We build welding cells in which two robots weld while one operator unloads and loads. We need a floor-standing, three-station rotary table that brings each fixture from the operator to the first robot, then to the second.

1. Volume: 40 tables a year.
2. Load: 250 kg a station, fixture included, with its centre of weight 850 mm from the table's axis. Any station may be empty.
3. Motion: one station forward in 4 s or less, always the same way round, with no unwinding. A fixture's centre must return within 0.5 mm.
4. Fixtures: our fixtures bolt to a straight row of thirteen M10 threads at 90 mm pitch, with two 10 mm dowels 1,210 mm apart on the same line. Their seat must be 700 to 900 mm above the floor.
5. Room: turning circle within 2.9 m, height under 2.1 m, empty mass under 1,000 kg.
6. Arc light: stations shielded from each other up to at least 1.6 m above the floor.
7. Power: the robot cabinet has one free servo axis, 3 kW at 400 V three-phase. With power off, the table must hold against 500 N pushed at its rim.
8. Welding current: up to 400 A from each welder, both at once. Their return leads end in M12 lugs and stay still. No welding current may pass through bearings.
9. Services: eight 24 V lines of 2 A and one air line at 6 bar to the turning part; fixture builders share them out. The cell controller needs a separate 24 V signal for each station position.
10. Floor: four M24 studs on a 656 mm square, each within 3 mm of its place.
11. Service: motor, position sensors and wearing electrical contacts replaceable with the table in place.
12. Surroundings: spatter and grinding dust.
13. Cost: aim for 12,000 euros to build, with tooling under 5,000 euros in all.

**Design reasoning**

**What the fixtures and one loaded station settle**

The fixture row sets the size of the table. Its dowels are 1,210 mm apart on a straight line, so each station needs a straight side a little longer than that. In a regular hexagon, a side whose centre line lies 1,080 mm from the axis is 2 × 1,080 × tan 30° = 1,247 mm long, which leaves 18.5 mm beyond each dowel's centre. With beams 60 mm wide, the hexagon is 2,220 mm across flats and 2,563 mm across corners. A triangle would also give three straight sides, but with flats at 1,110 mm its corners would swing at 2,220 mm, a circle of 4.4 m.

The worst tilt comes from one loaded station: 250 × 9.81 × 0.85 = 2,085 N m. Two loaded stations give the same, since they stand at 120°. For turning, three payloads, taken as points, have 750 × 0.85² = 542 kg m², and I estimate 300 more for frame and screens, so about 850. Reaching 48°/s in one second takes 850 × 0.838 = 712 N m, or some 830 with an allowance for friction. A step is then one second up, one down and 1.5 s between: 3.5 s.

**A frame, not a plate**

A 15 mm plate of this outline weighs 4.27 m² × 0.015 × 7,850 = 503 kg. A frame of 100 × 60 × 4 tube with 10 mm strips on top takes 15.8 m at 14.1 kg/m, and a 25 mm centre plate adds 158 kg: 381 kg together. The difference of some 120 kg would use up my margin to 1,000 kg, since the pieces of the whole table already add up to nearly 900. The frame is also 110 mm deep, and spatter falls through it.

Each station has two parallel spokes from an inner ring to its outer beam. If they alone carry the fixture as cantilevers, each takes 2,453 × 0.36 / 2 = 442 N m at the ring. The tube's section modulus is about 31,500 mm³, so that is 14 MPa. The ring's three long sides are welded to the centre plate, which bolts to the drive.

A 4 mm tube wall is too thin for M10 threads that are used daily. I weld on strips, then face them to 10 mm and tap them on the finished frame, so that all fixture faces lie in one plane at 800 mm. The tube has 14 mm holes beneath, to allow for scatter in the welded frame.

Three screens of 35 mm square tube and 1.5 mm sheet stand between the stations, 1,025 mm high. Each has five M10 screws through sleeves that keep the foot rail from being crushed. A 24 mm tube on the axis closes the slit where the inner posts meet. Inside the ring, the foot rails lie 110 mm above the centre plate. Three 3 mm sheets, welded on edge to the plate, close that gap to 2 mm, which keeps them clear of the cutter that faces the strips. The table's screws stand 15° to the side of them.

**Turning with little play and an open middle**

A slewing ring with an open pinion is the usual cheap answer. But 0.3 mm of tooth play at 300 mm radius becomes 0.85 mm at the fixture, and the teeth would lie in spatter. I buy a hollow cycloidal reducer of 34.86:1, rated 1,960 N m, whose main bearings take 8,820 N m of tilt. It replaces a separate table bearing.

Its middle must stay free for cable and air, so the motor stands 154 mm behind the axis and drives through 29 and 125 teeth of module 2. The total ratio is 150.3:1. The 3 kW, 1,500 rpm servo gives 19 × 150.3 × 0.8 = 2,280 N m and up to 60°/s, so the reducer's rating is the lower limit. The first stage's 0.16 mm of play is only 0.03 mm at the fixture after reduction. At the motor's 40 N m limit the tooth force is 40 / 0.029 = 1,380 N. Both gears are case hardened, and the centre wheel's bore is ground.

The motor's spring-applied brake holds 30 N m, or 4,508 N m at the table before friction. A push of 500 N at the rim makes 641. In an emergency stop, gear friction adds to the brake, and I estimate 6,000 N m. That is above the 4,900 I allow in normal cycles, so the reducer's supplier must confirm its limit for rare stops.

**Keeping 800 A out of the bearings**

The whole table carries the welding return. Its output flange is therefore insulated from the reducer by a 4 mm glass-fabric laminate plate, with laminate sleeves round twelve M12 screws. Friction carries the torque. At 110 N m each screw pulls about 46 kN, and 12 × 46 × 0.15 × 0.105 m gives 8.7 kN m. This clamping puts about 19 MPa on the plate and 60 MPa on the sleeves' collars. Spring washers take up settling; I estimate that 6,400 N m remains, which is too thin a margin over an estimated 6,000 to count as shown. The joint's slip torque must be tested after the laminate has settled, and a weaker motor brake chosen if it falls short: the reducer's threads are M12, and holding needs only 641 N m.

The current leaves through a copper ring under the centre plate. One 600 A brush is too small for 800 A, so there are two, each with a 120 mm² lead at 3.3 A/mm². They end on an insulated copper bar with an eye for the welders' lugs. Each spring presses with 68 N new and 52 N after 25 mm of wear.

**Lines through the middle**

A slip ring with eight 2 A circuits and one 6 mm air passage hangs under a 76 mm bore pipe. Cable and hose rise through the pipe, run in a groove under the centre plate and end at a socket and fitting on its edge. Three inductive switches look up at three flags, each at its own radius, so every station has its own signal. Apart from the welding return, the fixed lines end on one connector plate low on the rear wall.

**Pedestal and processes**

At 40 a year, a pattern for a cast pedestal would eat into the tooling money. I weld it from two bent 10 mm shells, ribs, a top plate and a 30 mm base. The wall also gives M6 threads enough length for the covers. The base has 32 mm holes, which leave 4 mm round each M24 stud, and eight M20 threads for levelling. The hardest stop loads each stud with 6,000 / (4 × 0.464 m) = 3.2 kN sideways.

Tubes and strips are sawn, sheet and the lighter plate are laser cut, plate of 25 mm and more and the centre wheel's blank are flame or plasma cut, and the seats are then machined. The gear case is milled from 6061-T6, with its reducer pilot and wheel-bearing seat bored in one holding so that they are in line.

**Assembly, and the motor's way out**

The drive is built on the bench on a 30 mm adapter plate, filled with grease and lowered into the pedestal as one unit. The welded frame is then craned on, and the screens follow.

The rear opening is 380 × 417 mm because of the motor. With pinion, cap and bolt it is 374 mm tall and must drop 84 mm to clear the gear case, which leaves 6 mm above the sill. Two studs guide it, and their nuts let it down for the first 49 mm, well past the end of mesh; after that its 25 kg must be held from below. A lowering cradle on the base plate must do this for the remaining 84 − 49 = 35 mm and carry the motor out over the sill; its fit in the low space there has to be worked out. Brushes come down as cartridges, with their springs and leads. The switches and the slip ring also come out downward.

**Check against the brief**

The model that follows still lacks the motor's cradle, the walls and curtain against arc light, the split copper ring, and the grommets for the switches' leads; all of them hold up its release.

- Load: met for tilt, 2,085 N m against 8,820; the reducer's supplier must confirm it together with some 12 kN of weight.
- Step time: 3.5 s by calculation. Endless turning: met for the lines, which all pass through the slip ring or the brushes. Turning one way adds up any rounding of the 34.86:1, so the reducer's supplier must give the exact ratio for the controller.
- Return within 0.5 mm: to be tested. I expect about one arc minute, or 0.25 mm.
- Fixture row and seat: met, at 800 mm.
- Room: met; 2,563 mm circle and 1,825 mm height.
- Mass: open. Adding up the pieces gives nearly 900 kg, and I carry 900. The three walls against arc light, counted in 2 mm sheet right up to the frame, add 3 × 0.8 × 0.68 × 0.002 × 7,850 = 26 kg, so about 930, with the walls' feet, the curtain and the cradle still to come. The first table must be weighed.
- Arc light: screened from the fixture face at 800 mm up to 1,825 mm; missed below it. Light can pass down through the open frame and under it to the next station. The cell's own guards cannot reach inside the table, so sheets close the 110 mm gap between foot rails and centre plate, inside the ring, and fixed steel walls must still be added beneath the three screens, from pedestal to rim. Steel close under the turning frame would trap a hand, so the walls must end an arm's room below it, and strips of welding curtain must hang from the frame to their tops. That clearance has to be worked out at the table's sockets, which hang lowest.
- Supply: met for power, with a 3 kW, 400 V motor on a 3 kW, 400 V axis; whether the cabinet's amplifier can read its encoder must be asked of the buyer. Holding with power off: met, 4,508 N m against 641.
- Welding return: met by rating, 1,200 A of brushes for 800 A, as long as neither takes more than 600; how they share the current must be measured. Insulation must be tested on each table.
- Services: eight lines and three position signals met. The slip ring's 6 bar is to be confirmed.
- Floor studs: met, with 4 mm of room for 3 mm of scatter.
- Service: met for switches, brushes and slip ring; open for the motor until its cradle is shown to fit; the grease must be drained before the motor comes out, and the table secured, since its brake leaves with the motor; missed for the copper ring, which needs the frame lifted. The brushes are the part meant to wear, but the ring wears too, so it must be split into halves that come out sideways. Access to its screws has to be worked out, and the joints tested for brush wear.
- Spatter and dust: to be tested. The gears are sealed, but the service cover's 8 mm slots alone would admit dust to the pedestal. A 10 mm mat of knitted steel wire, which spatter doesn't burn, is glued behind them; the dust that it lets through and the motor's temperature with it must be tested. The three 14 mm holes for the switches' leads are still open to the pedestal and need grommets. The bare fixture strips need oil.
- Cost: not costed; before release the parts must be priced against 12,000 euros, and the jigs and other tooling against 5,000. The bought reducer, welded structure and absence of patterns serve it.

design.py (build123d, millimetres) builds the pieces and their assembly, and ends with product, the parts list, where each made piece names the folder of its shop programs. Its other words: bodies: what moves as one, the first standing still; joins: how the copies of a body hold; joints: a tree, each at 0 in the pose drawn; couples: gears, screws, belts and cables; followers: pushed along until they touch; springs: their two ends; cables: drawn only; order: each copy with the way it comes from, and how far; show: about six seconds of the product at work; carries: the load of its use; yearly: how many are made in a year; spec: the ratings, loads, sizes and flows of such a product; drives: what moves each axis; tools: tool points with their payload; unit: two parts of one bought reducer or screw. Part 1 of 3:

FILE: design.py
"""Three-station rotary welding positioner: a hexagonal fixture frame with three screens, indexed by a servo through a hollow cycloidal reducer."""

import math

from build123d import *


# Table frame
POSE = -3
FACE_Z = 800  # fixture face above the floor
APOTHEM = 1110  # axis to the outer beams' outer faces
LONG_APOTHEM, SHORT_APOTHEM = 490, 640  # axis to the inner ring's outer faces
STATIONS = (-30, 90, 210)
SCREENS = (-90, 30, 150)
BEAM_W, BEAM_H, BEAM_R = 60, 100, 5
BEAM_WALL = 4
STRIP_T = 10
STRIP_RELIEF = 14  # holes in the tube under the strip's, wide enough for a welded frame's scatter
MITRE = 30
HOLE_PITCH = 90
FIXTURE_THREAD, FIXTURE_DOWEL = 10, 10  # M10, and 10 H7
FIXTURE_DOWEL_X, RING_END_HOLE_X = 605, 420
FIXTURE_R = 850  # where a fixture's weight acts
PLATE_T, PLATE_HOLE = 25, 42
PLATE_SEAT, RING_SEAT = 4, (534, 1)  # depth of the flange's seat, and the face milled for the return ring
HOLE_COVER_D, HOLE_COVER_PCD = 70, 56  # shuts the foot of the centre hole against spatter
DUCT, DUCT_L, DUCT_CLIP_Y = (14, 11), 350, 366  # groove under the centre plate for the fixtures' cable and hose, and their clip
ZERO_AT, ZERO_PIN = (258, -258), 12  # H7 in centre plate and adapter: a gauge pin through both sets the encoder's zero
TABLE_PCD, TABLE_BOLTS, TABLE_DOWEL = 335, 6, 12
GAP_SHEET_T, GAP_SHEET_IN, GAP_SHEET_DROP = 3, 1, 2  # on edge between centre plate and foot rail: thickness, start from the axis, and top under the fixture face
DATA_PLATE, WARNING_PLATE, LABEL_T = (160, 75), (115, 170), 0.5
DATA_PLATE_AT = ((STATIONS[0], 85), (STATIONS[2], -60))  # station, and place along its beam
WARNING_AT = (330, 860)  # from the axis, and above the fixture face

# Screens
SCREEN_H, SCREEN_IN = 1025, 12  # height; axis to the inner post
POST, POST_R = 35, 3
POST_WALL, SKIN_T = 2, 1.5
SKIN_INSET = 3
SPARE_HOLE_R = 295  # middle one of the five open holes in the foot rail
VENT = 5
CRUSH_D, CRUSH_WALL, CRUSH_HOLE = 16, 2.5, 16.5  # sleeves that keep the screws from crushing the foot rail
TUBE_PLUG = (20.6, 12, 3)  # shank, its length, and head: shuts the centre tube's top
LOCK_WASHER = (11, 16, 2.5)  # DIN 7980 M10, under the foot screws' heads

# Pedestal
BASE, BASE_T, BASE_R = 720, 30, 10
ANCHOR, ANCHOR_AT = 32, 328
LEVEL_THREAD, LEVEL_AT = 20, 242
EARTH_AT = (-320, 15)
PEDESTAL, PEDESTAL_Z = 550, 565
WALL, WALL_BEND = 10, 12
SEAT_PROUD, TOP_T = 2, 22  # the machined top plate
TOP_OPENING, TOP_LOBE = 364, (250, 250)  # passes gear case and motor
RIB_W, RIB_Y, RIB_SNIPE = 60, 50, 15
OPENING, OPENING_Z = (380, 417), 73  # in the rear wall, and its sill; the motor comes out through it upright
PORT_H, COVER_GAP = 64, 1  # the connector plate closes its lowest part, the service cover the rest
LAP, COVER_T, PANEL_T = 24, 2, 5  # the covers' overlap and thicknesses
LOUVRE, LOUVRE_PITCH, LOUVRE_COUNT = (70, 8), (90, 24), (4, 10)
FILTER_MAT = (360, 240, 10)  # behind the louvres, within the wall's opening
STUD_Y, STUD_Z, STUD_D, STUD_OUT, STUD_EYE = -100, 211, 30, 50, 35  # the weld return's terminal; its tip and its eye from the wall
STUD_IN, STUD_PALM, STUD_FLATS, LUG_SCREWS = 168, 18, (36, 76), (110, 150)  # inward from the wall's outside; the flats' lengths
STUD_HOLE, STUD_PIN, STUD_PIN_IN = 44, (6, 40), 26
BUSH_D, BUSH_T, BUSH_L, BUSH_PCD = 84, 12, 34, 64

# Adapter plate
ADAPTER, ADAPTER_T, ADAPTER_R = 560, 30, 25
ADAPTER_BOLT_AT = (240, 165)
ADAPTER_DOWEL, ADAPTER_DOWEL_AT, DOWEL_L = 12, (240, -100), 40
FIT, MILLED_FIT, LOOSE_FIT = 0.05, 0.15, 0.2  # clearances of pilots
PRESS, RING_PLAY, RING_FLOAT = 0.01, 0.03, 1  # inner rings are tight (k5); outer rings slide (G7), and the input bearing's floats
LEAD = 1  # lead-ins
EDGE_BREAK = 0.3  # the programs take this off the cut edges that a hand meets
CASE_RING, MOTOR_RING, PIPE_RING = (290, 3.5), (120, 3), (94, 2)  # O-rings, bore x cord

# Hollow cycloidal reducer, size 200C: 347 across, 102 long, 55.6 kg. Its cranks, discs and output seal are left undrawn
REDUCER_RATIO = 34.86
REDUCER_D, REDUCER_L, REDUCER_FLANGE_T = 347, 102, 32
SPIGOT, SPIGOT_L = 285, 62  # its body, which centres both adapter and gear case
REDUCER_PCD, REDUCER_BOLTS = 318, 16
MAIN_BEARING, MAIN_BEARING_AT = (228, 264, 18), (-59, -3)
GALLERY, OUTLET_UP, OUTLET_D = (274, 9), 22, 6  # the grease leaves by a ring groove above the upper main bearing
CARRIER_FACE, CARRIER_PILOT, PILOT_H = 35, 140, 2
OUTPUT_PCD, OUTPUT_BOLTS, OUTPUT_PINS, OUTPUT_TAP = 210, 12, 3, 27
HUB_D, HUB_T, HUB_PILOT, HUB_BORE = 156, 9, 108, 93  # its centre gear's flange
RUN = 0.05  # running clearance inside the bought units

# First stage and gear case
MODULE, PRESSURE_ANGLE, BACKLASH = 2, 20, 0.08
WHEEL_FLOAT = 0.5  # its bearing lies this far under the case's floor, which leaves the centre gear end room below the carrier
WHEEL_TEETH, WHEEL_W, WHEEL_Z = 125, 20, 497 - WHEEL_FLOAT
WHEEL_PCD, WHEEL_BOLTS, WHEEL_DOWEL, WHEEL_RECESS = 134, 8, 8, (152, 9)
WHEEL_SLOT = 12  # the dowel's slot lies along the radius, so that only the pilot centres the wheel
QUENCH_R = 0.8  # inside corners of hardened pieces
PINION_TEETH, PINION_W, PINION_L = 29, 24, 62
PINION_SHOULDER = 19  # from its lower end
CIRCLIP_GROOVE, CIRCLIP_SLOT, CIRCLIP_T = 47, 2.15, 2  # DIN 471 50 x 2
CAP_D, CAP_T = 46, 8
CASE_H, CASE_FLOOR, CASE_BORE_H = 112, 40, 34
CASE_D, CASE_CAVITY, CASE_FILLET = 296, 270, 12
CASE_FLANGE_D, CASE_FLANGE_T, CASE_PCD, CASE_PITCH = 348, 36, 322, 45
CASE_DOWEL, DOWEL_DEPTH = 8, 14
POCKET_D, POCKET_H = 66, 86  # room for the pinion
WHEEL_BEARING, PINION_BEARING = (100, 125, 13), (50, 72, 12)  # 61820 and 61910
SEAL, SEAL_LIP, BEARING_RELIEF, RELIEF_DEPTH = (90, 110, 12), 100, 118, 1.5
RETAINER, RETAINER_PCD, RETAINER_EAR, RETAINER_ANGLE = (98, 114), 140, 18, -25  # holds the seal, which is changed from below
# The drive is filled with grease to its outlet; before that is plugged, 0.25 litres are let out at the drain, as room for the warm grease.
NIPPLE_AT, DRAIN_AT = (105, -30), (-105, -30)  # grease ports in the case's floor
NIPPLE_THREAD, GREASE_PLUG, GREASE_PLUG_L = (10, 1), (12, 1.5), 10  # size and pitch; DIN 906

# Servo motor, 180 flange
MOTOR, MOTOR_FLANGE_T, MOTOR_PCD = 180, 20, 200
MOTOR_SPIGOT, MOTOR_SPIGOT_H = 114.3, 4
STATOR_L, BRAKE_L, ENCODER_L, ENCODER_D = 200, 60, 30, 110
MOTOR_CORNER, ROTOR_D = 55, 96
FIN_GAP, FIN_PITCH, FIN_COUNT = 6, 12, 5
SHAFT, SHAFT_L, SHAFT_TAP = 35, 64, 28
SHAFT_FIT = 0.02
KEY, KEY_IN_SHAFT, KEY_IN_HUB, KEY_AT = (10, 8, 50), 5, 3.3, 34  # DIN 6885
POWER_PLUG_DROP, PLUG_L, SOCKET_L, PLUG_THREAD = 165, 55, 22, 10
GUIDE_L, GUIDE_IN = 100, 20  # two M12 studs guide the motor, and their nuts wind it up into mesh or let it down

# Output flange, centre pipe and slip ring
FLANGE_D, FLANGE_T, FLANGE_BORE, FLANGE_POCKET = 370, 37, 160, (40, 25)
INSULATOR_D, INSULATOR_T, SKIRT_D, SKIRT_T = 260, 4, 396, 1.5  # the skirt lies clear under the whole flange and stands out beyond it
SLEEVE_D, SLEEVE_L, SLEEVE_BORE, SLEEVE_COLLAR = 16, 13, 12.5, (39, 2)
THICK_WASHER, CONE_WASHER = (13, 35, 5), (13, 29, 3)  # DIN 6340, and DIN 6796 pressed flat, both M12
PIN_D, PIN_IN, PIN_BUSH, PIN_PRESS, INSULATOR_PLAY = 12, 18, (18, 38), 0.08, 0.5  # steel dowels in laminate bushes clock the flange
PIN_PLAY = 0.4  # in each bush, so that only the insulating plate centres the flange
PIPE_D, PIPE_BORE, PIPE_L = 90, 76, 199
PIPE_FLANGE, PIPE_PCD, PIPE_MOUTH = (124, 8), 111, 2
SOCKET_PLATE, SOCKET_PLATE_Z = (84, 56, 6), 656  # on the centre plate's rear edge, open to the hand from that station's bay
SOCKET_SCREWS, SOCKETS = (28, -20), (18, 11)  # to each side of its middle, and downward
PIPE_SEAT, PIPE_SCREW_UP, PIPE_NOSE = (78, 20), 10, (85, 6)
SLIP_D, SLIP_L, SLIP_COLLAR, SLIP_PIN, SLIP_PIN_DROP = 86, 100, 6, 8, 30
SLIP_LEADS, SLACK_R = 16, 20  # cable and hose leave this far from the axis, and wind once round the pipe's bore
SLIP_PLUG_L, SLIP_PLUG_THREAD, PUSH_IN = 40, 8, (6.2, 12, 14)  # an M12 plug and a push-in fitting at each of its ends
BRACKET_T, BRACKET_BEND, BRACKET_W = 3, 3, 32
STAY_R, STAY_FOOT, STAY_H, STAY_SCREWS, STAY_SLOT = 58, 50, 65, (20, 38), (16, 9)

# Weld return and station switches
RETURN_RING, RETURN_PCD, RETURN_BOLTS = (371, 530, 9), 390, 6
BRUSH_R, BRUSH_ANGLE, BRUSH_D, BRUSH_L, BRUSH_PLAY = 235, 28, 50, 60, 0.3
BRUSH_WEAR, BRUSH_GIVE, BRUSH_STOP_UP, BRUSH_SLOT = 25, 4, 35, (6.4, 4.7)  # a screw in a slot keeps the brush in its holder and from turning
HOLDER_D, HOLDER_GAP, HOLDER_FLOOR, HOLDER_FLANGE = 62, 4, 8, (92, 10)
HOLDER_PCD, HOLDER_GUIDE, HOLDER_WAY, LEAD_HOLE = 78, 62.4, 64, 38  # the lug passes through the holder's floor and the spring
SPRING_D, SPRING_WIRE, SPRING_COILS = 48, 3, 12  # guided by the holder's bore, clear of the lead
SPRING_FREE, SPRING_L = 190, 85  # 0.65 N/mm: 68 N on a new brush and 52 N on a worn one, of which brush and lead weigh 12
SWITCH_ANGLE, SWITCH_RADII, SWITCH_L, SWITCH_GAP = 135, (280, 308, 336), 50, 2
SWITCH_WEB, SWITCH_SHELF_H, SWITCH_FOOT, SWITCH_END = 258, 36, 50, 352
SWITCH_SCREWS, SWITCH_HOLE, SWITCH_LEAD_HOLE = (220, 238), 12.5, 14  # a switch drops through its lead's hole
FLAG, FLAG_SCREWS, FLAG_NOSE, FLAG_FOOT = (70, 20, 15), 52, 12, 4  # only the nose comes within the switch's range
POWER_X, ENCODER_X, SIGNAL_X, AIR_X, BATTERY_X = 150, 100, (55, 20, -15, -50), -85, -145
BATTERY, BATTERY_SCREWS = (56, 40, 22), 68
SOCKET_TAIL, HOSE_IN = 15, 8  # how far a socket stands in, and where its hose ends
POWER_BEND, ENCODER_BEND, SIGNAL_BEND, RETURN_BEND = 55, 38, 20, 80  # the cables' radii
SHEATH_END = 35  # the motor cable's earth core comes out this far before the socket
HANG_Z = 200  # where hanging cables turn
RETURN_LEAD, LUG_L, LUG_T, LUG_BARREL = 20, 70, 5.5, 21
LOOM_X, LOOM_Z = -95, 150  # where the switch leads are clipped to the connector plate
LOOM_CLIP, DUCT_CLIP = (9, 13, 283, 5), (12, 14, 289, 6)  # P-clips: bundle, its axis to the screw, arc and straight run of the rubber
CLIP_W, CLIP_BAND, CLIP_LINER, CLIP_LEGS = 12, 0.8, 1.5, 1.8
PANEL_BONDS, BASE_BOND_AT, BOND_TAP = [(130, y) for y in (22, -22, -40)], (105, 130), 8  # earth screws inside, one a conductor, on masked spots
TERMINAL_L, TERMINAL_T, TERMINAL_BARREL, WAVE_WASHER = 14, 1.6, 4.2, (4.3, 9, 0.5)
MOTOR_TAP, STAY_TAP, PLATE_TAP, GREASE_TAP, EARTH_TAP = 24, 14, 12, 14, 16  # depths of blind threads

# Standard threads: pitch, clearance hole, cap screw head and key, washer bore, outside and thickness
PITCH = {4: 0.7, 5: 0.8, 6: 1, 8: 1.25, 10: 1.5, 12: 1.75, 16: 2, 20: 2.5}
CLEAR = {4: 4.5, 5: 5.5, 6: 6.6, 8: 9, 10: 11, 12: 13.5, 16: 17.5}
HEAD = {4: (7, 3), 5: (8.5, 4), 6: (10, 5), 8: (13, 6), 10: (16, 8), 12: (18, 10), 16: (24, 14)}
COUNTERBORE = {6: (11, 6.5), 12: (20, 13)}
WASHER = {4: (4.3, 9, 0.8), 5: (5.3, 10, 1), 6: (6.4, 12, 1.6), 8: (8.4, 16, 1.6), 10: (10.5, 20, 2), 16: (17, 30, 3)}

UP = (Align.CENTER, Align.CENTER, Align.MIN)
DOWN = (Align.CENTER, Align.CENTER, Align.MAX)


def polar(radius, angle):
    return (radius * math.cos(math.radians(angle)), radius * math.sin(math.radians(angle)))


def circle_of(diameter, count, start=0):
    return [polar(diameter / 2, start + 360 * k / count) for k in range(count)]


def row(count, middle=0):
    return [middle + HOLE_PITCH * (k - (count - 1) / 2) for k in range(count)]


def four(x, y):
    return [(x, y), (-x, y), (-x, -y), (x, -y)]


def side_length(own, neighbour):
    """A hexagon's side that lies at own from the axis, between sides at neighbour."""
    return 2 * (neighbour - own * math.sin(math.radians(MITRE))) / math.cos(math.radians(MITRE))


def groove_of(ring):
    """Inner and outer diameter and depth of a face groove that squeezes the O-ring by a fifth."""
    return ring[0], ring[0] + round(2.8 * ring[1], 1), round(0.78 * ring[1], 1)


# Sizes that follow from these
BEAM_Z = FACE_Z - STRIP_T - BEAM_H
PLATE_Z = BEAM_Z - PLATE_T
GAP_SHEET_L, GAP_SHEET_H = SHORT_APOTHEM - BEAM_W - GAP_SHEET_IN, FACE_Z - GAP_SHEET_DROP - BEAM_Z
OUTER_R, LONG_R, SHORT_R = APOTHEM - BEAM_W / 2, LONG_APOTHEM - BEAM_W / 2, SHORT_APOTHEM - BEAM_W / 2
OUTER_L, LONG_L, SHORT_L = side_length(OUTER_R, OUTER_R), side_length(LONG_R, SHORT_R), side_length(SHORT_R, LONG_R)
SPOKE_L, BEARER_L = APOTHEM - BEAM_W - LONG_APOTHEM, APOTHEM - BEAM_W - SHORT_APOTHEM
SPOKE_R, BEARER_R = LONG_APOTHEM + SPOKE_L / 2, SHORT_APOTHEM + BEARER_L / 2
SPOKE_Y = (side_length(LONG_APOTHEM, SHORT_APOTHEM) - BEAM_W) / 2
OUTER_HOLES, FIXTURE_DOWELS = row(13), [-FIXTURE_DOWEL_X, FIXTURE_DOWEL_X]
LONG_HOLES, SHORT_HOLES, SPOKE_HOLES = [-RING_END_HOLE_X, *row(9), RING_END_HOLE_X], row(3), row(5)
SCREEN_L, SCREEN_R = APOTHEM - SCREEN_IN, (APOTHEM + SCREEN_IN) / 2
CENTRE_TUBE_L = SCREEN_H - TUBE_PLUG[2]
BAY_W, BAY_H = (SCREEN_L - 3 * POST) / 2, SCREEN_H - 2 * POST
FOOT_BOLTS = row(5, BEARER_R - SCREEN_R)
FOOT_HOLES, CRUSH_L = row(5, SPARE_HOLE_R - SCREEN_R) + FOOT_BOLTS, POST - POST_WALL
SHELL_H, TOP_Z = PEDESTAL_Z - SEAT_PROUD - BASE_T, PEDESTAL_Z - TOP_T
TOP = PEDESTAL - 2 * WALL
RIB_H = TOP_Z - BASE_T
PORT, PORT_Z = (OPENING[0], PORT_H), OPENING_Z + PORT_H / 2
DOOR = (OPENING[0], OPENING[1] - PORT_H - 2 * LAP - COVER_GAP)
DOOR_Z = OPENING_Z + OPENING[1] - DOOR[1] / 2
DOOR_SCREWS = [(i * (DOOR[0] + LAP) / 2, j * (DOOR[1] + LAP) / 2) for j in (-1, 0, 1) for i in (-1, 0, 1) if i or j < 0]  # y points down on both covers
PORT_SCREWS = [(i * (PORT[0] + LAP) / 2, j * (PORT[1] + LAP) / 2) for j in (-1, 1) for i in (-1, 0, 1) if i or j > 0]
WALL_SCREWS = [(x, z - y - BASE_T) for z, screws in ((DOOR_Z, DOOR_SCREWS), (PORT_Z, PORT_SCREWS)) for x, y in screws]
LOOM_SCREW_AT = (LOOM_X, PORT_Z - LOOM_Z + LOOM_CLIP[1])
STUD_L, BUSH_HOLES = STUD_OUT + STUD_IN, circle_of(BUSH_PCD, 2, 90)
STUD_WALL = STUD_OUT - STUD_L / 2  # the wall's outside, from the stud's middle
LUG_HOLES = [(STUD_WALL + x, 0) for x in LUG_SCREWS]
ANCHORS = four(ANCHOR_AT, ANCHOR_AT)
LEVELLERS = four(ANCHOR_AT, LEVEL_AT) + four(LEVEL_AT, ANCHOR_AT)
ADAPTER_Z = PEDESTAL_Z + ADAPTER_T
ADAPTER_BOLTS = four(*ADAPTER_BOLT_AT) + four(*ADAPTER_BOLT_AT[::-1])
ADAPTER_DOWELS = [ADAPTER_DOWEL_AT, (-ADAPTER_DOWEL_AT[0], ADAPTER_DOWEL_AT[1])]
REDUCER_HOLES = circle_of(REDUCER_PCD, REDUCER_BOLTS, 180 / REDUCER_BOLTS)
CASE_HOLES = [polar(CASE_PCD / 2, a) for a in range(0, 360, CASE_PITCH) if a != 90]  # none over the motor
CASE_DOWEL_AT, CASE_Z = polar(CASE_PCD / 2, CASE_PITCH / 2 - 90), PEDESTAL_Z - CASE_H
RETAINER_HOLES = circle_of(RETAINER_PCD, 2, RETAINER_ANGLE)
WHEEL_SEAT, PINION_SEAT, PINION_JOURNAL = WHEEL_BEARING[1] + RING_PLAY, PINION_BEARING[1] + RING_PLAY, PINION_BEARING[0] + PRESS
WHEEL_BEARING_UP = CASE_FLOOR - WHEEL_FLOAT - WHEEL_BEARING[2]
MOTOR_Y = MODULE * (WHEEL_TEETH + PINION_TEETH) / 2
MOTOR_HOLES = circle_of(MOTOR_PCD, 4, 45)
WHEEL_HOLES, WHEEL_DOWEL_AT = circle_of(WHEEL_PCD, WHEEL_BOLTS, 180 / WHEEL_BOLTS), (0, WHEEL_PCD / 2)
PINION_Z = CASE_Z + MOTOR_SPIGOT_H
PINION_NECK = MODULE * (PINION_TEETH - 2.6)  # just under the roots, for the hob's run-out
CIRCLIP_AT = PINION_SHOULDER - PINION_BEARING[2]
CARRIER_Z, CARRIER_DROP = ADAPTER_Z + CARRIER_FACE, REDUCER_L - CARRIER_FACE
PIPE_Z = CARRIER_Z + PILOT_H
SLIP_Z = PIPE_Z - PIPE_L
FLANGE_Z = PLATE_Z + PLATE_SEAT - FLANGE_T
FLANGE_RECESS = CARRIER_Z + INSULATOR_T - FLANGE_Z
PIN_HOLES = circle_of(OUTPUT_PCD, OUTPUT_PINS)
OUTPUT_HOLES = [p for p in circle_of(OUTPUT_PCD, OUTPUT_BOLTS + OUTPUT_PINS) if min(math.dist(p, q) for q in PIN_HOLES) > PIN_D]
PIPE_HOLES = circle_of(PIPE_PCD, 4, 45)
DUCT_X = PIN_HOLES[1][0]  # it crosses the flange over a dowel, between the screws' pockets
DUCT_SCREW_AT = (DUCT_X + DUCT_CLIP[1], DUCT_CLIP_Y)
TABLE_HOLES, TABLE_DOWELS = circle_of(TABLE_PCD, TABLE_BOLTS, 15), circle_of(TABLE_PCD, 2)  # the screws stand clear of the gap sheets
HOLE_COVER_HOLES, HOLE_COVER_Z = circle_of(HOLE_COVER_PCD, 2, 90), PLATE_Z + PLATE_SEAT - COVER_T
RETURN_HOLES = circle_of(RETURN_PCD, RETURN_BOLTS)
BRUSHES = [polar(BRUSH_R, a) for a in (BRUSH_ANGLE, 180 - BRUSH_ANGLE)]
HOLDER_HOLES = circle_of(HOLDER_PCD, 2, 90)
HOLDER_SCREWS = [(x + u, y + v) for x, y in BRUSHES for u, v in HOLDER_HOLES]
TRACK_Z = PLATE_Z + RING_SEAT[1] - RETURN_RING[2]
BRUSH_Z = TRACK_Z - BRUSH_L
SPRING_Z = BRUSH_Z - SPRING_L
HOLDER_UP, HOLDER_DOWN, STOP_UP = TRACK_Z - HOLDER_GAP - TOP_Z, TOP_Z - SPRING_Z + HOLDER_FLOOR, BRUSH_Z + BRUSH_STOP_UP - TOP_Z
SWITCHES = [polar(r, SWITCH_ANGLE) for r in SWITCH_RADII]
SWITCH_HOLES = [polar(r, SWITCH_ANGLE) for r in SWITCH_SCREWS]
SWITCH_Z = PLATE_Z - FLAG[2] - SWITCH_GAP
FLAG_PLACES = [Rot(0, 0, SWITCH_ANGLE + 120 * k) * Pos(r, 0) * Rot(0, 0, 90) for k, r in enumerate(SWITCH_RADII)]
FLAG_HOLES = [(-FLAG_SCREWS / 2, 0), (FLAG_SCREWS / 2, 0)]
FLAG_TAPS = [tuple((place * Pos(*p)).position)[:2] for place in FLAG_PLACES for p in FLAG_HOLES]
STAY_HOLES = [(0, -STAY_R - d) for d in STAY_SCREWS]
STAY_EYE = CASE_Z - SLIP_Z + SLIP_PIN_DROP
BATTERY_HOLES = [(BATTERY_X + s * BATTERY_SCREWS / 2, 0) for s in (-1, 1)]
PANEL_HOLES = [(POWER_X, 25.2), (ENCODER_X, 25.2), *[(x, 16.2) for x in SIGNAL_X], (AIR_X, 12.2)]
SIGNAL_AT, AIR_AT = SOCKETS, (-SOCKETS[0], SOCKETS[1])
SOCKET_HOLES = [(s * SOCKET_SCREWS[0], SOCKET_SCREWS[1]) for s in (-1, 1)]
TABLE_SOCKET_HOLES = [(SIGNAL_AT, 16.2), (AIR_AT, 12.2)]


# Features that many pieces share

def holes(points, diameter, top=0, depth=None, way=DOWN):
    """Holes along z: through, or from the face at top to a depth."""
    with Locations(*[(x, y, top) for x, y in points]):
        if depth:
            Cylinder(diameter / 2, depth, align=way, mode=Mode.SUBTRACT)
        else:
            Hole(diameter / 2)


def tapped(points, size, top, depth, way=DOWN):
    """Blind threads, drilled three pitches deeper."""
    holes(points, size, top, depth, way)
    holes(points, round(size - PITCH[size] + 0.01, 1), top, depth + 3 * PITCH[size], way)


def counterbored(points, size, top, way=DOWN):
    holes(points, CLEAR[size])
    holes(points, COUNTERBORE[size][0], top, COUNTERBORE[size][1], way)


def ring_groove(ring, centre, top, way=DOWN):
    inner, outer, depth = groove_of(ring)
    with Locations((*centre, top)):
        add(band(inner, outer, depth, way), mode=Mode.SUBTRACT)


def rims(part, diameter, z):
    """The circular edges of that diameter at that height."""
    return part.edges().filter_by(GeomType.CIRCLE).filter_by(lambda e: abs(2 * e.radius - diameter) < 0.01 and abs(e.arc_center.Z - z) < 0.01)


def band(bore, outer, height, way=UP):
    with BuildPart() as ring:
        Cylinder(outer / 2, height, align=way)
        Cylinder(bore / 2, height, align=way, mode=Mode.SUBTRACT)
    return ring.part


def turned(*outline):
    """A solid about z from its half section, given as (diameter, z)."""
    with BuildPart() as solid:
        with BuildSketch(Plane.XZ):
            with BuildLine():
                Polyline(*[(d / 2, z) for d, z in outline], close=True)
            make_face()
        revolve(axis=Axis.Z)
    return solid.part


def mitre_plan(length, width, mitre):
    """Seen from above: length on the centre line, the long side toward +y."""
    run = width / 2 * math.tan(math.radians(mitre))
    return [(-length / 2 + run, -width / 2), (length / 2 - run, -width / 2), (length / 2 + run, width / 2), (-length / 2 - run, width / 2)]


def tube(length, width, height, wall, radius, mitre):
    with BuildPart() as cut:
        with BuildSketch(Plane.YZ):
            RectangleRounded(width, height, radius)
            RectangleRounded(width - 2 * wall, height - 2 * wall, radius - wall, mode=Mode.SUBTRACT)
        extrude(amount=length / 2 + width, both=True)
        with BuildSketch():
            Polygon(*mitre_plan(length, width + 2, mitre), align=None)
        extrude(amount=height, both=True, mode=Mode.INTERSECT)
    return cut.part


def beam(length, mitre, places):
    """A frame tube; its top wall is cleared under each hole of its strip."""
    with BuildPart() as part:
        add(tube(length, BEAM_W, BEAM_H, BEAM_WALL, BEAM_R, mitre))
        holes([(x, 0) for x in places], STRIP_RELIEF, BEAM_H / 2, 2 * BEAM_WALL)
    return part.part


def strip(length, mitre, threads, dowels=()):
    """A bare fixture strip, faced and tapped on the welded frame. Its edges stay bare too"""
    with BuildPart() as part:
        with BuildSketch():
            Polygon(*mitre_plan(length, BEAM_W, mitre), align=None)
        extrude(amount=STRIP_T)
        holes([(x, 0) for x in threads], FIXTURE_THREAD)
        if dowels:
            holes([(x, 0) for x in dowels], FIXTURE_DOWEL)
    return part.part


def gear_outline(teeth):
    """Involute spur teeth, one of them on +x."""
    pitch = MODULE * teeth / 2
    base, tip, root = pitch * math.cos(math.radians(PRESSURE_ANGLE)), pitch + MODULE, pitch - 1.25 * MODULE

    def involute(r):
        a = math.acos(min(base / r, 1))
        return math.tan(a) - a

    def half(r):
        return math.degrees((math.pi * MODULE / 2 - BACKLASH) / (2 * pitch) + involute(pitch) - involute(r))

    start = max(base, root)
    radii = [start + (tip - start) * f for f in (0, 0.15, 0.4, 0.7, 1)]
    with BuildSketch() as outline:
        with BuildLine():
            for k in range(teeth):
                a, step = 360 * k / teeth, 360 / teeth
                for side in (-1, 1):
                    Spline(*[polar(r, a + side * half(r)) for r in radii])
                    if start > root:
                        Line(polar(root, a + side * half(start)), polar(start, a + side * half(start)))
                ThreePointArc(polar(tip, a - half(tip)), polar(tip, a), polar(tip, a + half(tip)))
                ThreePointArc(polar(root, a + half(start)), polar(root, a + step / 2), polar(root, a + step - half(start)))
        make_face()
    return outline.sketch


def lobed(diameter, width, reach, radius):
    """A circle with a square lobe toward the motor, all corners rounded."""
    with BuildSketch() as plan:
        Circle(diameter / 2, align=(Align.CENTER, Align.CENTER))
        Rectangle(width, reach, align=(Align.CENTER, Align.MIN))
        fillet(plan.vertices().filter_by(lambda v: v.Y > 1), radius)
    return plan.sketch


def flat(width, height, thickness, radius):
    with BuildPart() as plate:
        with BuildSketch():
            RectangleRounded(width, height, radius)
        extrude(amount=thickness)
    return plate.part


# Pedestal

def make_base_plate():
    with BuildPart() as plate:
        add(flat(BASE, BASE, BASE_T, BASE_R))
        holes(ANCHORS, ANCHOR)
        holes(LEVELLERS, LEVEL_THREAD)
        tapped([EARTH_AT], 8, BASE_T, EARTH_TAP)
        tapped([BASE_BOND_AT], 4, BASE_T, BOND_TAP)
    return plate.part


def shell(side):
    """Half of the pedestal's wall, bent as a channel; the halves are butt welded down the sides."""
    with BuildPart() as half:
        with BuildSketch():
            RectangleRounded(PEDESTAL, PEDESTAL, WALL_BEND + WALL)
            RectangleRounded(PEDESTAL - 2 * WALL, PEDESTAL - 2 * WALL, WALL_BEND, mode=Mode.SUBTRACT)
            split(bisect_by=Plane.XZ, keep=Keep.TOP if side < 0 else Keep.BOTTOM)
        extrude(amount=SHELL_H)
    return half.part


def make_front_shell():
    with BuildPart() as part:
        add(shell(-1))
        with BuildSketch(Plane.YZ.offset(-PEDESTAL / 2)):
            with Locations((STUD_Y, STUD_Z - BASE_T)):
                Circle(STUD_HOLE / 2)
                with Locations(*[(y, x) for x, y in BUSH_HOLES]):
                    Circle(6 / 2)
        extrude(amount=WALL, mode=Mode.SUBTRACT)
    return part.part


def make_rear_shell():
    with BuildPart() as part:
        add(shell(1))
        with BuildSketch(Plane.XZ.offset(-PEDESTAL / 2)):
            with Locations((0, OPENING_Z - BASE_T)):
                RectangleRounded(*OPENING, WALL, align=(Align.CENTER, Align.MIN))
            with Locations(*WALL_SCREWS):
                Circle(6 / 2)
        extrude(amount=WALL, mode=Mode.SUBTRACT)
    return part.part


def make_rib():
    with BuildPart() as rib:
        with BuildSketch() as plan:
            Rectangle(RIB_H, RIB_W, align=(Align.MIN, Align.MIN))
            chamfer(plan.vertices().group_by(Axis.Y)[0], RIB_SNIPE)  # clears the wall's welds
        extrude(amount=WALL)
    return rib.part


def make_top_plate():
    with BuildPart() as plate:
        add(flat(TOP, TOP, TOP_T, WALL_BEND))
        extrude(lobed(TOP_OPENING, *TOP_LOBE, 15), amount=TOP_T, mode=Mode.SUBTRACT)
        holes(ADAPTER_BOLTS, 16)
        holes(ADAPTER_DOWELS, ADAPTER_DOWEL)
        holes(BRUSHES, HOLDER_WAY)
        holes(HOLDER_SCREWS, 6)
        holes(SWITCHES, SWITCH_LEAD_HOLE)
    return plate.part


def make_service_cover():
    with BuildPart() as cover:
        add(flat(DOOR[0] + 2 * LAP, DOOR[1] + 2 * LAP, COVER_T, WALL))
        holes(DOOR_SCREWS, CLEAR[6])
        with BuildSketch():
            with GridLocations(*LOUVRE_PITCH, *LOUVRE_COUNT):
                SlotOverall(*LOUVRE)
        extrude(amount=COVER_T, mode=Mode.SUBTRACT)
    return cover.part


def make_connector_plate():
    with BuildPart() as plate:
        add(flat(PORT[0] + 2 * LAP, PORT[1] + 2 * LAP, PANEL_T, WALL))
        holes(PORT_SCREWS, CLEAR[6])
        for x, diameter in PANEL_HOLES:
            holes([(x, 0)], diameter)
        holes([*BATTERY_HOLES, *PANEL_BONDS], 4)
        holes([LOOM_SCREW_AT], 5)
    return plate.part


def make_return_stud():
    """One copper bar along x. Outside, an M12 bolt draws the two welders' lugs against the flats of its eye; inside, each brush's lug has a screw of its own."""
    outer, inner = STUD_FLATS
    with BuildPart() as stud:
        Cylinder(STUD_D / 2, STUD_L, rotation=(0, 90, 0))
        for end, length, side in ((-1, outer, 1), (-1, outer, -1), (1, inner, 1)):
            with Locations((end * (STUD_L - length) / 2, 0, side * (STUD_PALM + STUD_D) / 2)):
                Box(length, STUD_D, STUD_D, mode=Mode.SUBTRACT)
        holes([(STUD_WALL - STUD_EYE, 0)], CLEAR[12])
        holes(LUG_HOLES, 12)
        with Locations((STUD_WALL + STUD_PIN_IN, 0, 0)):
            Cylinder(STUD_PIN[0] / 2, 2 * STUD_D, rotation=(90, 0, 0), mode=Mode.SUBTRACT)
    return stud.part


def top_hat(bore, shank, length, collar, thickness):
    return turned((bore, thickness), (collar, thickness), (collar, 0), (shank, 0), (shank, 0.5 - length), (shank - 1, -length), (bore, -length))


def make_stud_bush():
    """Screwed to the wall; a cross pin keeps the stud from turning and sliding, so that no contact is clamped through laminate."""
    with BuildPart() as bush:
        add(top_hat(STUD_D + LOOSE_FIT, STUD_HOLE - 2 * LOOSE_FIT, BUSH_L, BUSH_D, BUSH_T))
        chamfer(rims(bush, STUD_D + LOOSE_FIT, -BUSH_L), LEAD)
        counterbored(BUSH_HOLES, 6, BUSH_T)
        with Locations((0, 0, -STUD_PIN_IN)):
            Cylinder(STUD_PIN[0] / 2, BUSH_D, rotation=(0, 90, 0), mode=Mode.SUBTRACT)
    return bush.part


# Drive

def make_adapter_plate():
    with BuildPart() as plate:
        add(flat(ADAPTER, ADAPTER, ADAPTER_T, ADAPTER_R))
        holes([(0, 0)], SPIGOT)
        chamfer(rims(plate, SPIGOT, 0) + rims(plate, SPIGOT, ADAPTER_T), LEAD / 2)
        ring_groove(CASE_RING, (0, 0), ADAPTER_T)
        holes(REDUCER_HOLES, 12)
        holes(CASE_HOLES, 10)
        holes([CASE_DOWEL_AT], CASE_DOWEL)
        holes(ADAPTER_BOLTS, CLEAR[16])
        holes(ADAPTER_DOWELS, ADAPTER_DOWEL)
        holes(BRUSHES, HOLDER_GUIDE)
        chamfer(rims(plate, HOLDER_GUIDE, 0), LEAD)
        holes([ZERO_AT], ZERO_PIN)
        holes(SWITCHES, SWITCH_LEAD_HOLE)
        tapped(SWITCH_HOLES, 6, ADAPTER_T, STAY_TAP)
    return plate.part


def case_plan(diameter):
    return lobed(diameter, MOTOR, MOTOR_Y + MOTOR / 2, CASE_FILLET)


def make_gear_case():
    """Centred on the reducer's own body, in line with the wheel's bearing, and screwed on from below."""
    motor, axis = [(0, MOTOR_Y)], [(0, 0)]
    with BuildPart() as case:
        extrude(case_plan(CASE_D), amount=CASE_H - CASE_FLANGE_T)
        extrude(Plane.XY.offset(CASE_H - CASE_FLANGE_T) * case_plan(CASE_FLANGE_D), amount=CASE_FLANGE_T)
        holes(axis, SPIGOT, CASE_H, CASE_BORE_H)
        holes(axis, CASE_CAVITY, CASE_H, CASE_H - CASE_FLOOR)
        holes(axis, WHEEL_SEAT, CASE_H, CASE_H - WHEEL_BEARING_UP)
        holes(axis, BEARING_RELIEF, CASE_H, CASE_H - WHEEL_BEARING_UP + RELIEF_DEPTH)  # clears the inner ring
        holes(axis, SEAL[1], 0, SEAL[2], UP)
        holes(axis, SEAL_LIP)
        holes(motor, MOTOR_SPIGOT, 0, MOTOR_SPIGOT_H, UP)
        holes(motor, PINION_SEAT, 0, MOTOR_SPIGOT_H + PINION_SHOULDER + RING_FLOAT, UP)
        holes(motor, POCKET_D, 0, POCKET_H, UP)
        for diameter, z in ((SPIGOT, CASE_H), (WHEEL_SEAT, CASE_FLOOR), (SEAL[1], 0), (MOTOR_SPIGOT, 0), (PINION_SEAT, MOTOR_SPIGOT_H)):
            chamfer(rims(case, diameter, z), LEAD / 2)
        ring_groove(CASE_RING, (0, 0), CASE_H)
        ring_groove(MOTOR_RING, motor[0], 0, UP)
        holes(CASE_HOLES, CLEAR[10])
        holes([CASE_DOWEL_AT], CASE_DOWEL)
        tapped([(x, MOTOR_Y + y) for x, y in MOTOR_HOLES], 12, 0, MOTOR_TAP, UP)
        tapped(STAY_HOLES + RETAINER_HOLES, 6, 0, STAY_TAP, UP)
        for port, (size, pitch) in ((NIPPLE_AT, NIPPLE_THREAD), (DRAIN_AT, GREASE_PLUG)):
            holes([port], size, 0, GREASE_TAP, UP)
            holes([port], size - pitch, 0, CASE_FLOOR, UP)
    return case.part


def make_seal_retainer():
    bore, outer = RETAINER
    with BuildPart() as retainer:
        with BuildSketch() as plan:
            Circle(outer / 2)
            SlotCenterToCenter(RETAINER_PCD, RETAINER_EAR, rotation=RETAINER_ANGLE)
            fillet(plan.vertices().filter_by(lambda v: abs(math.hypot(v.X, v.Y) - outer / 2) < 0.01), RETAINER_EAR / 3)
        extrude(amount=BRACKET_T)
        holes([(0, 0)], bore)
        holes(RETAINER_HOLES, CLEAR[6])
    return retainer.part


def make_input_gear():
    seat, tip, c = PINION_JOURNAL, MODULE * (PINION_TEETH + 2), LEAD / 2
    with BuildPart() as gear:
        add(turned((0, 0), (seat - 2 * c, 0), (seat, c), (seat, CIRCLIP_AT - CIRCLIP_SLOT), (CIRCLIP_GROOVE, CIRCLIP_AT - CIRCLIP_SLOT), (CIRCLIP_GROOVE, CIRCLIP_AT), (seat, CIRCLIP_AT),
                   (seat, PINION_SHOULDER), (PINION_NECK, PINION_SHOULDER), (PINION_NECK, PINION_L - PINION_W), (0, PINION_L - PINION_W)))
        extrude(Plane.XY.offset(PINION_L - PINION_W) * gear_outline(PINION_TEETH), amount=PINION_W, dir=(0, 0, 1))
        add(turned((tip - 4 * LEAD, PINION_L + LEAD), (tip + 2 * LEAD, PINION_L + LEAD), (tip + 2 * LEAD, PINION_L - 2 * LEAD)), mode=Mode.SUBTRACT)  # leads the teeth into mesh
        holes([(0, 0)], SHAFT)
        chamfer(rims(gear, SHAFT, 0), c)
        Box(SHAFT / 2 + KEY_IN_HUB, KEY[0], PINION_L, align=(Align.MIN, Align.CENTER, Align.MIN), mode=Mode.SUBTRACT)
    return gear.part


def make_gear_cap():
    with BuildPart() as cap:
        Cylinder(CAP_D / 2, CAP_T, align=UP)
        chamfer(rims(cap, CAP_D, CAP_T), LEAD / 2)
        holes([(0, 0)], CLEAR[10])
    return cap.part


def make_centre_wheel():
    with BuildPart() as wheel:
        extrude(gear_outline(WHEEL_TEETH), amount=WHEEL_W, dir=(0, 0, 1))
        holes([(0, 0)], HUB_PILOT)
        chamfer(rims(wheel, HUB_PILOT, WHEEL_W), LEAD)
        holes([(0, 0)], WHEEL_RECESS[0], 0, WHEEL_RECESS[1], UP)
        fillet(rims(wheel, *WHEEL_RECESS), QUENCH_R)
        holes(WHEEL_HOLES, CLEAR[8])
        with BuildSketch():
            with Locations(WHEEL_DOWEL_AT):
                SlotOverall(WHEEL_SLOT, WHEEL_DOWEL, rotation=90)
        extrude(amount=WHEEL_W, mode=Mode.SUBTRACT)
    return wheel.part


def make_centre_pipe():
    (flange, thick), (seat, deep), (nose, taper) = PIPE_FLANGE, PIPE_SEAT, PIPE_NOSE
    with BuildPart() as pipe:
        add(turned((PIPE_BORE, thick - PIPE_MOUTH), (PIPE_BORE + 2 * PIPE_MOUTH, thick), (flange, thick), (flange, 0), (PIPE_D, 0), (PIPE_D, taper - PIPE_L), (nose, -PIPE_L),
                   (seat + LEAD, -PIPE_L), (seat, LEAD / 2 - PIPE_L), (seat, deep - PIPE_L), (PIPE_BORE, deep - PIPE_L)))
        holes(PIPE_HOLES, CLEAR[5], thick, thick)
        with Locations((0, 0, PIPE_SCREW_UP - PIPE_L)):
            Cylinder(6 / 2, flange, rotation=(0, 90, 0), mode=Mode.SUBTRACT)  # two M6 set screws hold the slip ring
    return pipe.part


def make_socket_plate():
    """Of laminate, so that no welding current enters the screen of the fixtures' cable."""
    with BuildPart() as plate:
        add(flat(*SOCKET_PLATE, 5))
        holes(SOCKET_HOLES, CLEAR[4])
        for at, diameter in TABLE_SOCKET_HOLES:
            holes([at], diameter)
    return plate.part


def make_insulating_plate():
    """Centres the flange on the reducer, and keeps welding current out of the bearings."""
    with BuildPart() as plate:
        add(band(CARRIER_PILOT, INSULATOR_D - MILLED_FIT, INSULATOR_T))
        add(band(CARRIER_PILOT, SKIRT_D, SKIRT_T))
        holes(OUTPUT_HOLES, SLEEVE_D + INSULATOR_PLAY)
        holes(PIN_HOLES, PIN_BUSH[0] + INSULATOR_PLAY)
    return plate.part


def make_insulating_sleeve():
    return top_hat(SLEEVE_BORE, SLEEVE_D - LOOSE_FIT, SLEEVE_L, *SLEEVE_COLLAR)


def make_dowel_bush():
    """Pressed into the flange with a stepped punch, to 1 under its top face; it slides on its dowel, so that the flange lifts off."""
    outer, length = PIN_BUSH
    with BuildPart() as bush:
        add(band(PIN_D + PIN_PLAY, outer + PIN_PRESS, length))
        chamfer(bush.edges().group_by(Axis.Z)[0], LEAD / 2)
    return bush.part


def make_output_flange():
    with BuildPart() as flange:
        add(band(FLANGE_BORE, FLANGE_D - MILLED_FIT, FLANGE_T))
        holes([(0, 0)], INSULATOR_D, 0, FLANGE_RECESS, UP)
        chamfer(rims(flange, INSULATOR_D, 0), LEAD / 2)
        chamfer(rims(flange, FLANGE_D - MILLED_FIT, FLANGE_T), LEAD)
        holes(OUTPUT_HOLES, SLEEVE_D)
        holes(OUTPUT_HOLES, FLANGE_POCKET[0], FLANGE_T, FLANGE_POCKET[1])
        holes(PIN_HOLES, PIN_BUSH[0])
        holes(TABLE_HOLES, 16)
        holes(TABLE_DOWELS, TABLE_DOWEL)
    return flange.part


def bent(corners):
    """A bracket bent from strip, from the corners of its middle line in x and z."""
    with BuildPart() as part:
        with BuildSketch(Plane.XZ):
            with BuildLine():
                FilletPolyline(*corners, radius=BRACKET_BEND + BRACKET_T / 2)
            trace(line_width=BRACKET_T)
        extrude(amount=BRACKET_W / 2, both=True)
    return part.part


def make_slip_ring_stay():
    t = BRACKET_T / 2
    with BuildPart() as stay:
        add(bent([(STAY_FOOT, t), (t, t), (t, STAY_H)]))
        holes([(x, 0) for x in STAY_SCREWS], CLEAR[6])
        with BuildSketch(Plane.YZ):  # takes the torque pin, and lets the slip ring float
            with Locations((0, STAY_EYE)):
                SlotOverall(*STAY_SLOT, rotation=90)
        extrude(amount=BRACKET_T, mode=Mode.SUBTRACT)
    return stay.part


# Weld return and station switches

def make_return_ring():
    with BuildPart() as ring:
        add(band(*RETURN_RING))
        holes(RETURN_HOLES, CLEAR[6])
    return ring.part


def make_brush_holder():
    """A cartridge: with its two screws and the lug's screw out, it comes down into the pedestal with spring, brush and lead. z = 0 bears under the top plate."""
    (flange, thick), bore, floor = HOLDER_FLANGE, BRUSH_D + BRUSH_PLAY, HOLDER_FLOOR - HOLDER_DOWN
    with BuildPart() as holder:
        add(turned((LEAD_HOLE + 2 * LEAD, -HOLDER_DOWN), (HOLDER_D, -HOLDER_DOWN), (HOLDER_D, -thick), (flange, -thick), (flange, 0), (HOLDER_D, 0), (HOLDER_D, HOLDER_UP - LEAD),
                   (HOLDER_D - 2 * LEAD, HOLDER_UP), (bore + 2 * LEAD, HOLDER_UP), (bore, HOLDER_UP - LEAD), (bore, floor), (LEAD_HOLE, floor), (LEAD_HOLE, LEAD - HOLDER_DOWN)))
        holes(HOLDER_HOLES, CLEAR[6])
        with Locations(Location((0, 0, STOP_UP), (0, 90, 0))):
            Cylinder(6 / 2, HOLDER_D, align=UP, mode=Mode.SUBTRACT)
    return holder.part


def make_brush_spring():
    return band(SPRING_D - 2 * SPRING_WIRE, SPRING_D, SPRING_L)


def make_switch_bracket():
    t = BRACKET_T / 2
    with BuildPart() as bracket:
        add(bent([(-SWITCH_FOOT, t), (t, t), (t, SWITCH_SHELF_H - t), (SWITCH_END - SWITCH_WEB, SWITCH_SHELF_H - t)]))
        holes([(r - SWITCH_WEB, 0) for r in SWITCH_SCREWS], CLEAR[6])
        holes([(r - SWITCH_WEB, 0) for r in SWITCH_RADII], SWITCH_HOLE)
    return bracket.part


def make_station_flag():
    length, width, height = FLAG
    with BuildPart() as flag:
        Box(length, width, FLAG_FOOT, align=UP)
        Box(FLAG_NOSE, width, height, align=UP)
        holes(FLAG_HOLES, CLEAR[5])
    return flag.part


# Table frame

def make_centre_plate():
    with BuildPart() as plate:
        with BuildSketch():
            RegularPolygon(LONG_APOTHEM, 6, major_radius=False)
        extrude(amount=PLATE_T)
        holes([(0, 0)], RING_SEAT[0], 0, RING_SEAT[1], UP)
        holes([(0, 0)], FLANGE_D, 0, PLATE_SEAT, UP)
        chamfer(rims(plate, FLANGE_D, RING_SEAT[1]), LEAD / 2)
        with BuildSketch():
            with Locations((DUCT_X, DUCT_L / 2)):
                SlotCenterToCenter(DUCT_L, DUCT[0], rotation=90)
        extrude(amount=DUCT[1], mode=Mode.SUBTRACT)
        holes([(0, 0)], PLATE_HOLE)
        holes(TABLE_HOLES, CLEAR[16])
        holes(TABLE_DOWELS, TABLE_DOWEL)
        holes([ZERO_AT], ZERO_PIN)
        tapped(HOLE_COVER_HOLES, 5, PLATE_SEAT, PLATE_TAP, UP)
        tapped(RETURN_HOLES, 6, RING_SEAT[1], PLATE_TAP, UP)
        tapped([*FLAG_TAPS, DUCT_SCREW_AT], 5, 0, PLATE_TAP, UP)
        with Locations(Plane((DUCT_X, LONG_APOTHEM, SOCKET_PLATE_Z - PLATE_Z), x_dir=(1, 0, 0), z_dir=(0, 1, 0)).location):
            tapped(SOCKET_HOLES, 4, 0, PLATE_TAP)
    return plate.part


def make_hole_cover():
    with BuildPart() as cover:
        Cylinder(HOLE_COVER_D / 2, COVER_T, align=UP)
        holes(HOLE_COVER_HOLES, CLEAR[5])
    return cover.part


def make_outer_beam():
    return beam(OUTER_L, MITRE, OUTER_HOLES + FIXTURE_DOWELS)


def make_long_ring_beam():
    return beam(LONG_L, MITRE, LONG_HOLES)


def make_short_ring_beam():
    return beam(SHORT_L, MITRE, SHORT_HOLES)


def make_spoke():
    return beam(SPOKE_L, 0, SPOKE_HOLES)


def make_bearer():
    return beam(BEARER_L, 0, SPOKE_HOLES)


def make_station_strip():
    return strip(OUTER_L, MITRE, OUTER_HOLES, FIXTURE_DOWELS)


def make_side_strip():
    return strip(OUTER_L, MITRE, OUTER_HOLES)


def make_long_ring_strip():
    return strip(LONG_L, MITRE, LONG_HOLES)


def make_short_ring_strip():
    return strip(SHORT_L, MITRE, SHORT_HOLES)


def make_spoke_strip():
    return strip(SPOKE_L, 0, SPOKE_HOLES)


def make_bearer_strip():
    return strip(BEARER_L, 0, SPOKE_HOLES)


def make_gap_sheet():
    """Stands on edge on the centre plate, so that no arc shines through under a foot rail"""
    with BuildPart() as sheet:
        Box(GAP_SHEET_L, GAP_SHEET_H, GAP_SHEET_T)
    return sheet.part


def make_data_plate():
    return flat(*DATA_PLATE, LABEL_T, 2)


# Screens

def make_top_rail():
    return tube(SCREEN_L - POST, POST, POST, POST_WALL, POST_R, 45)


def make_foot_rail():
    with BuildPart() as rail:
        add(make_top_rail())
        with BuildSketch(Plane.XZ):
            with Locations(*[(x, 0) for x in FOOT_HOLES]):
                Circle(CLEAR[FIXTURE_THREAD] / 2)
        extrude(amount=POST, both=True, mode=Mode.SUBTRACT)
        with BuildSketch(Plane.XZ):
            Circle(VENT / 2)  # vents the middle post
            with Locations(*[(x, 0) for x in FOOT_BOLTS]):
                Circle(CRUSH_HOLE / 2)
        extrude(amount=POST, mode=Mode.SUBTRACT)
    return rail.part


def make_crush_sleeve():
    return band(CRUSH_D - 2 * CRUSH_WALL, CRUSH_D, CRUSH_L)


def make_end_post():
    return tube(SCREEN_H - POST, POST, POST, POST_WALL, POST_R, 45)

def make_middle_post():
    return tube(BAY_H, POST, POST, POST_WALL, POST_R, 0)


def make_centre_tube():
    """Welded to the first screen; the other two are pushed against it, so that no arc shines through between the inner posts"""
    return band(2 * (SCREEN_IN - POST_WALL), 2 * SCREEN_IN, CENTRE_TUBE_L)


def make_screen_skin():
    with BuildPart() as skin:
        Box(BAY_W, BAY_H, SKIN_T, align=UP)
    return skin.part


def make_warning_plate():
    return flat(*WARNING_PLATE, LABEL_T, 3)


# Bought units

def make_reducer_case():
    """The pin ring, with the seats of the two main bearings and the grease outlet; z = 0 is the face that is bolted down."""
    (_, seat, wide), (low, high) = MAIN_BEARING, MAIN_BEARING_AT
    with BuildPart() as case:
        add(turned((seat, -SPIGOT_L), (SPIGOT - FIT - 2 * LEAD, -SPIGOT_L), (SPIGOT - FIT, LEAD - SPIGOT_L), (SPIGOT - FIT, 0), (REDUCER_D, 0), (REDUCER_D, REDUCER_FLANGE_T),
                   (seat, REDUCER_FLANGE_T), (seat, high), (seat - wide, high), (seat - wide, low + wide), (seat, low + wide)))
        counterbored(REDUCER_HOLES, 12, REDUCER_FLANGE_T)
        with Locations((0, 0, OUTLET_UP)):
            Cylinder(GALLERY[0] / 2, GALLERY[1], mode=Mode.SUBTRACT)
        with Locations(Location((0, REDUCER_D / 2, OUTLET_UP), (-90, 0, 0))):
            Cylinder(OUTLET_D / 2, REDUCER_D / 2, align=DOWN, mode=Mode.SUBTRACT)
            Cylinder(GREASE_PLUG[0] / 2, GREASE_TAP, align=DOWN, mode=Mode.SUBTRACT)
    return case.part


def make_main_bearing():
    """Rings and balls as one piece that stands with the case"""
    bore, outer, wide = MAIN_BEARING
    with BuildPart() as bearing:
        add(band(bore, outer, wide))
        chamfer(bearing.edges().filter_by(GeomType.CIRCLE), LEAD)
    return bearing.part


def make_reducer_carrier():
    """The output, which holds the cranks and the lobed discs between its two flanges."""
    (bore, outer, wide), (low, high) = MAIN_BEARING, MAIN_BEARING_AT
    top, journal = CARRIER_FACE + PILOT_H, bore - RUN
    with BuildPart() as carrier:
        add(turned((HUB_PILOT + RUN, -CARRIER_DROP), (bore + wide, -CARRIER_DROP), (bore + wide, low - RUN), (journal, low - RUN), (journal, high + wide + RUN), (outer - 1, high + wide + RUN),
                   (outer - 1, CARRIER_FACE), (CARRIER_PILOT - FIT, CARRIER_FACE), (CARRIER_PILOT - FIT, top - LEAD / 2), (CARRIER_PILOT - FIT - LEAD, top),
                   (PIPE_D + FIT + LEAD, top), (PIPE_D + FIT, top - LEAD / 2), (PIPE_D + FIT, high), (HUB_PILOT + RUN, high)))
        holes(OUTPUT_HOLES, 12, CARRIER_FACE, OUTPUT_TAP)
        holes(PIN_HOLES, PIN_D, CARRIER_FACE, PIN_IN)
        holes(PIPE_HOLES, 5, top, PLATE_TAP)
        ring_groove(PIPE_RING, (0, 0), top)
    return carrier.part


def make_reducer_centre_gear():
    """The hollow input, which comes loose with the reducer and slides in from below; z = 0 is the face that takes the centre wheel."""
    seat, wide = WHEEL_BEARING[0] + PRESS, WHEEL_BEARING[2]
    shoulder = CASE_Z + WHEEL_BEARING_UP + wide - WHEEL_Z - WHEEL_W
    top = ADAPTER_Z + MAIN_BEARING_AT[1] - RUN - WHEEL_FLOAT - WHEEL_Z - WHEEL_W
    with BuildPart() as hub:
        add(turned((HUB_BORE, shoulder - wide), (seat - LEAD, shoulder - wide), (seat, shoulder - wide + LEAD / 2), (seat, shoulder), (HUB_PILOT - FIT, shoulder), (HUB_PILOT - FIT, 0),
                   (HUB_D, 0), (HUB_D, HUB_T), (HUB_PILOT, HUB_T), (HUB_PILOT, top - LEAD), (HUB_PILOT - 2 * LEAD, top), (HUB_BORE, top)))
        holes(WHEEL_HOLES, 8)
        holes([WHEEL_DOWEL_AT], WHEEL_DOWEL)
    return hub.part


def motor_body(length):
    with BuildPart() as body:
        with BuildSketch() as plan:
            Rectangle(MOTOR, MOTOR)
            chamfer(plan.vertices(), MOTOR_CORNER)
        extrude(amount=-length)
    return body.part


def motor_socket(x, z):
    """An M23 socket on the +x side."""
    with Locations(Location((x - 2, 0, z), (0, 90, 0))):
        Cylinder(26 / 2, SOCKET_L - 8, align=UP)
        Cylinder(23 / 2, SOCKET_L + 2, align=UP)


def make_servo_stator():
    """z = 0 is the mounting face."""
    with BuildPart() as stator:
        add(motor_body(STATOR_L))
        with Locations((0, 0, -MOTOR_FLANGE_T)):
            add(flat(MOTOR, MOTOR, MOTOR_FLANGE_T, CASE_FILLET))
        Cylinder((MOTOR_SPIGOT - FIT) / 2, MOTOR_SPIGOT_H - 0.8, align=UP)
        with Locations((0, 0, -MOTOR_FLANGE_T - 15)):  # cooling grooves
            with PolarLocations(MOTOR / 2, 4):
                with GridLocations(0, FIN_PITCH, 1, FIN_COUNT):
                    Box(10, FIN_GAP, STATOR_L / 2, align=DOWN, mode=Mode.SUBTRACT)
        motor_socket(MOTOR / 2, -POWER_PLUG_DROP)
        holes([(0, 0)], ROTOR_D + 1, -MOTOR_FLANGE_T, STATOR_L - 2 * MOTOR_FLANGE_T)
        holes([(0, 0)], SHAFT + 5 + RUN)
        holes(MOTOR_HOLES, CLEAR[12])
    return stator.part


def make_servo_rotor():
    journal, tail = SHAFT + 5, -STATOR_L - BRAKE_L - 10
    front, back = -MOTOR_FLANGE_T - RUN, MOTOR_FLANGE_T - STATOR_L + RUN
    with BuildPart() as rotor:
        add(turned((0, SHAFT_L), (SHAFT - SHAFT_FIT - 2 * LEAD, SHAFT_L), (SHAFT - SHAFT_FIT, SHAFT_L - LEAD), (SHAFT - SHAFT_FIT, MOTOR_SPIGOT_H), (journal, MOTOR_SPIGOT_H), (journal, front), (journal + 10, front),
                   (journal + 10, front - 20), (ROTOR_D, front - 20), (ROTOR_D, back + 20), (journal + 10, back + 20), (journal + 10, back), (journal, back),
                   (journal, -STATOR_L - BRAKE_L + 10), (10, -STATOR_L - BRAKE_L + 10), (10, tail), (0, tail)))
        holes([(0, 0)], 10, SHAFT_L, SHAFT_TAP)
        with BuildSketch(Plane.YZ.offset(SHAFT / 2 - KEY_IN_SHAFT)):
            with Locations((0, KEY_AT)):
                SlotOverall(KEY[2], KEY[0], rotation=90)
        extrude(amount=KEY[1], mode=Mode.SUBTRACT)
    return rotor.part


def make_servo_brake():
    with BuildPart() as brake:
        add(motor_body(BRAKE_L))
        holes([(0, 0)], SHAFT + 6)
    return brake.part


def make_servo_encoder():
    with BuildPart() as encoder:
        Cylinder(ENCODER_D / 2, ENCODER_L, align=DOWN)
        fillet(rims(encoder, ENCODER_D, -ENCODER_L), 1.5)
        motor_socket(ENCODER_D / 2, -ENCODER_L / 2)
        holes([(0, 0)], 11, 0, 12)
    return encoder.part


def make_motor_plug():
    """A straight M23 plug; z = 0 is its mouth."""
    return turned((0, PLUG_THREAD), (23, PLUG_THREAD), (23, 0), (28, 0), (28, 18), (25, 20), (25, PLUG_L - 14), (21, PLUG_L - 12), (21, PLUG_L), (0, PLUG_L))


def make_key():
    with BuildPart() as key:
        with BuildSketch():
            SlotOverall(KEY[2], KEY[0])
        extrude(amount=KEY[1])
        chamfer(key.edges().group_by(Axis.Z)[0] + key.edges().group_by(Axis.Z)[-1], 0.5)
    return key.part
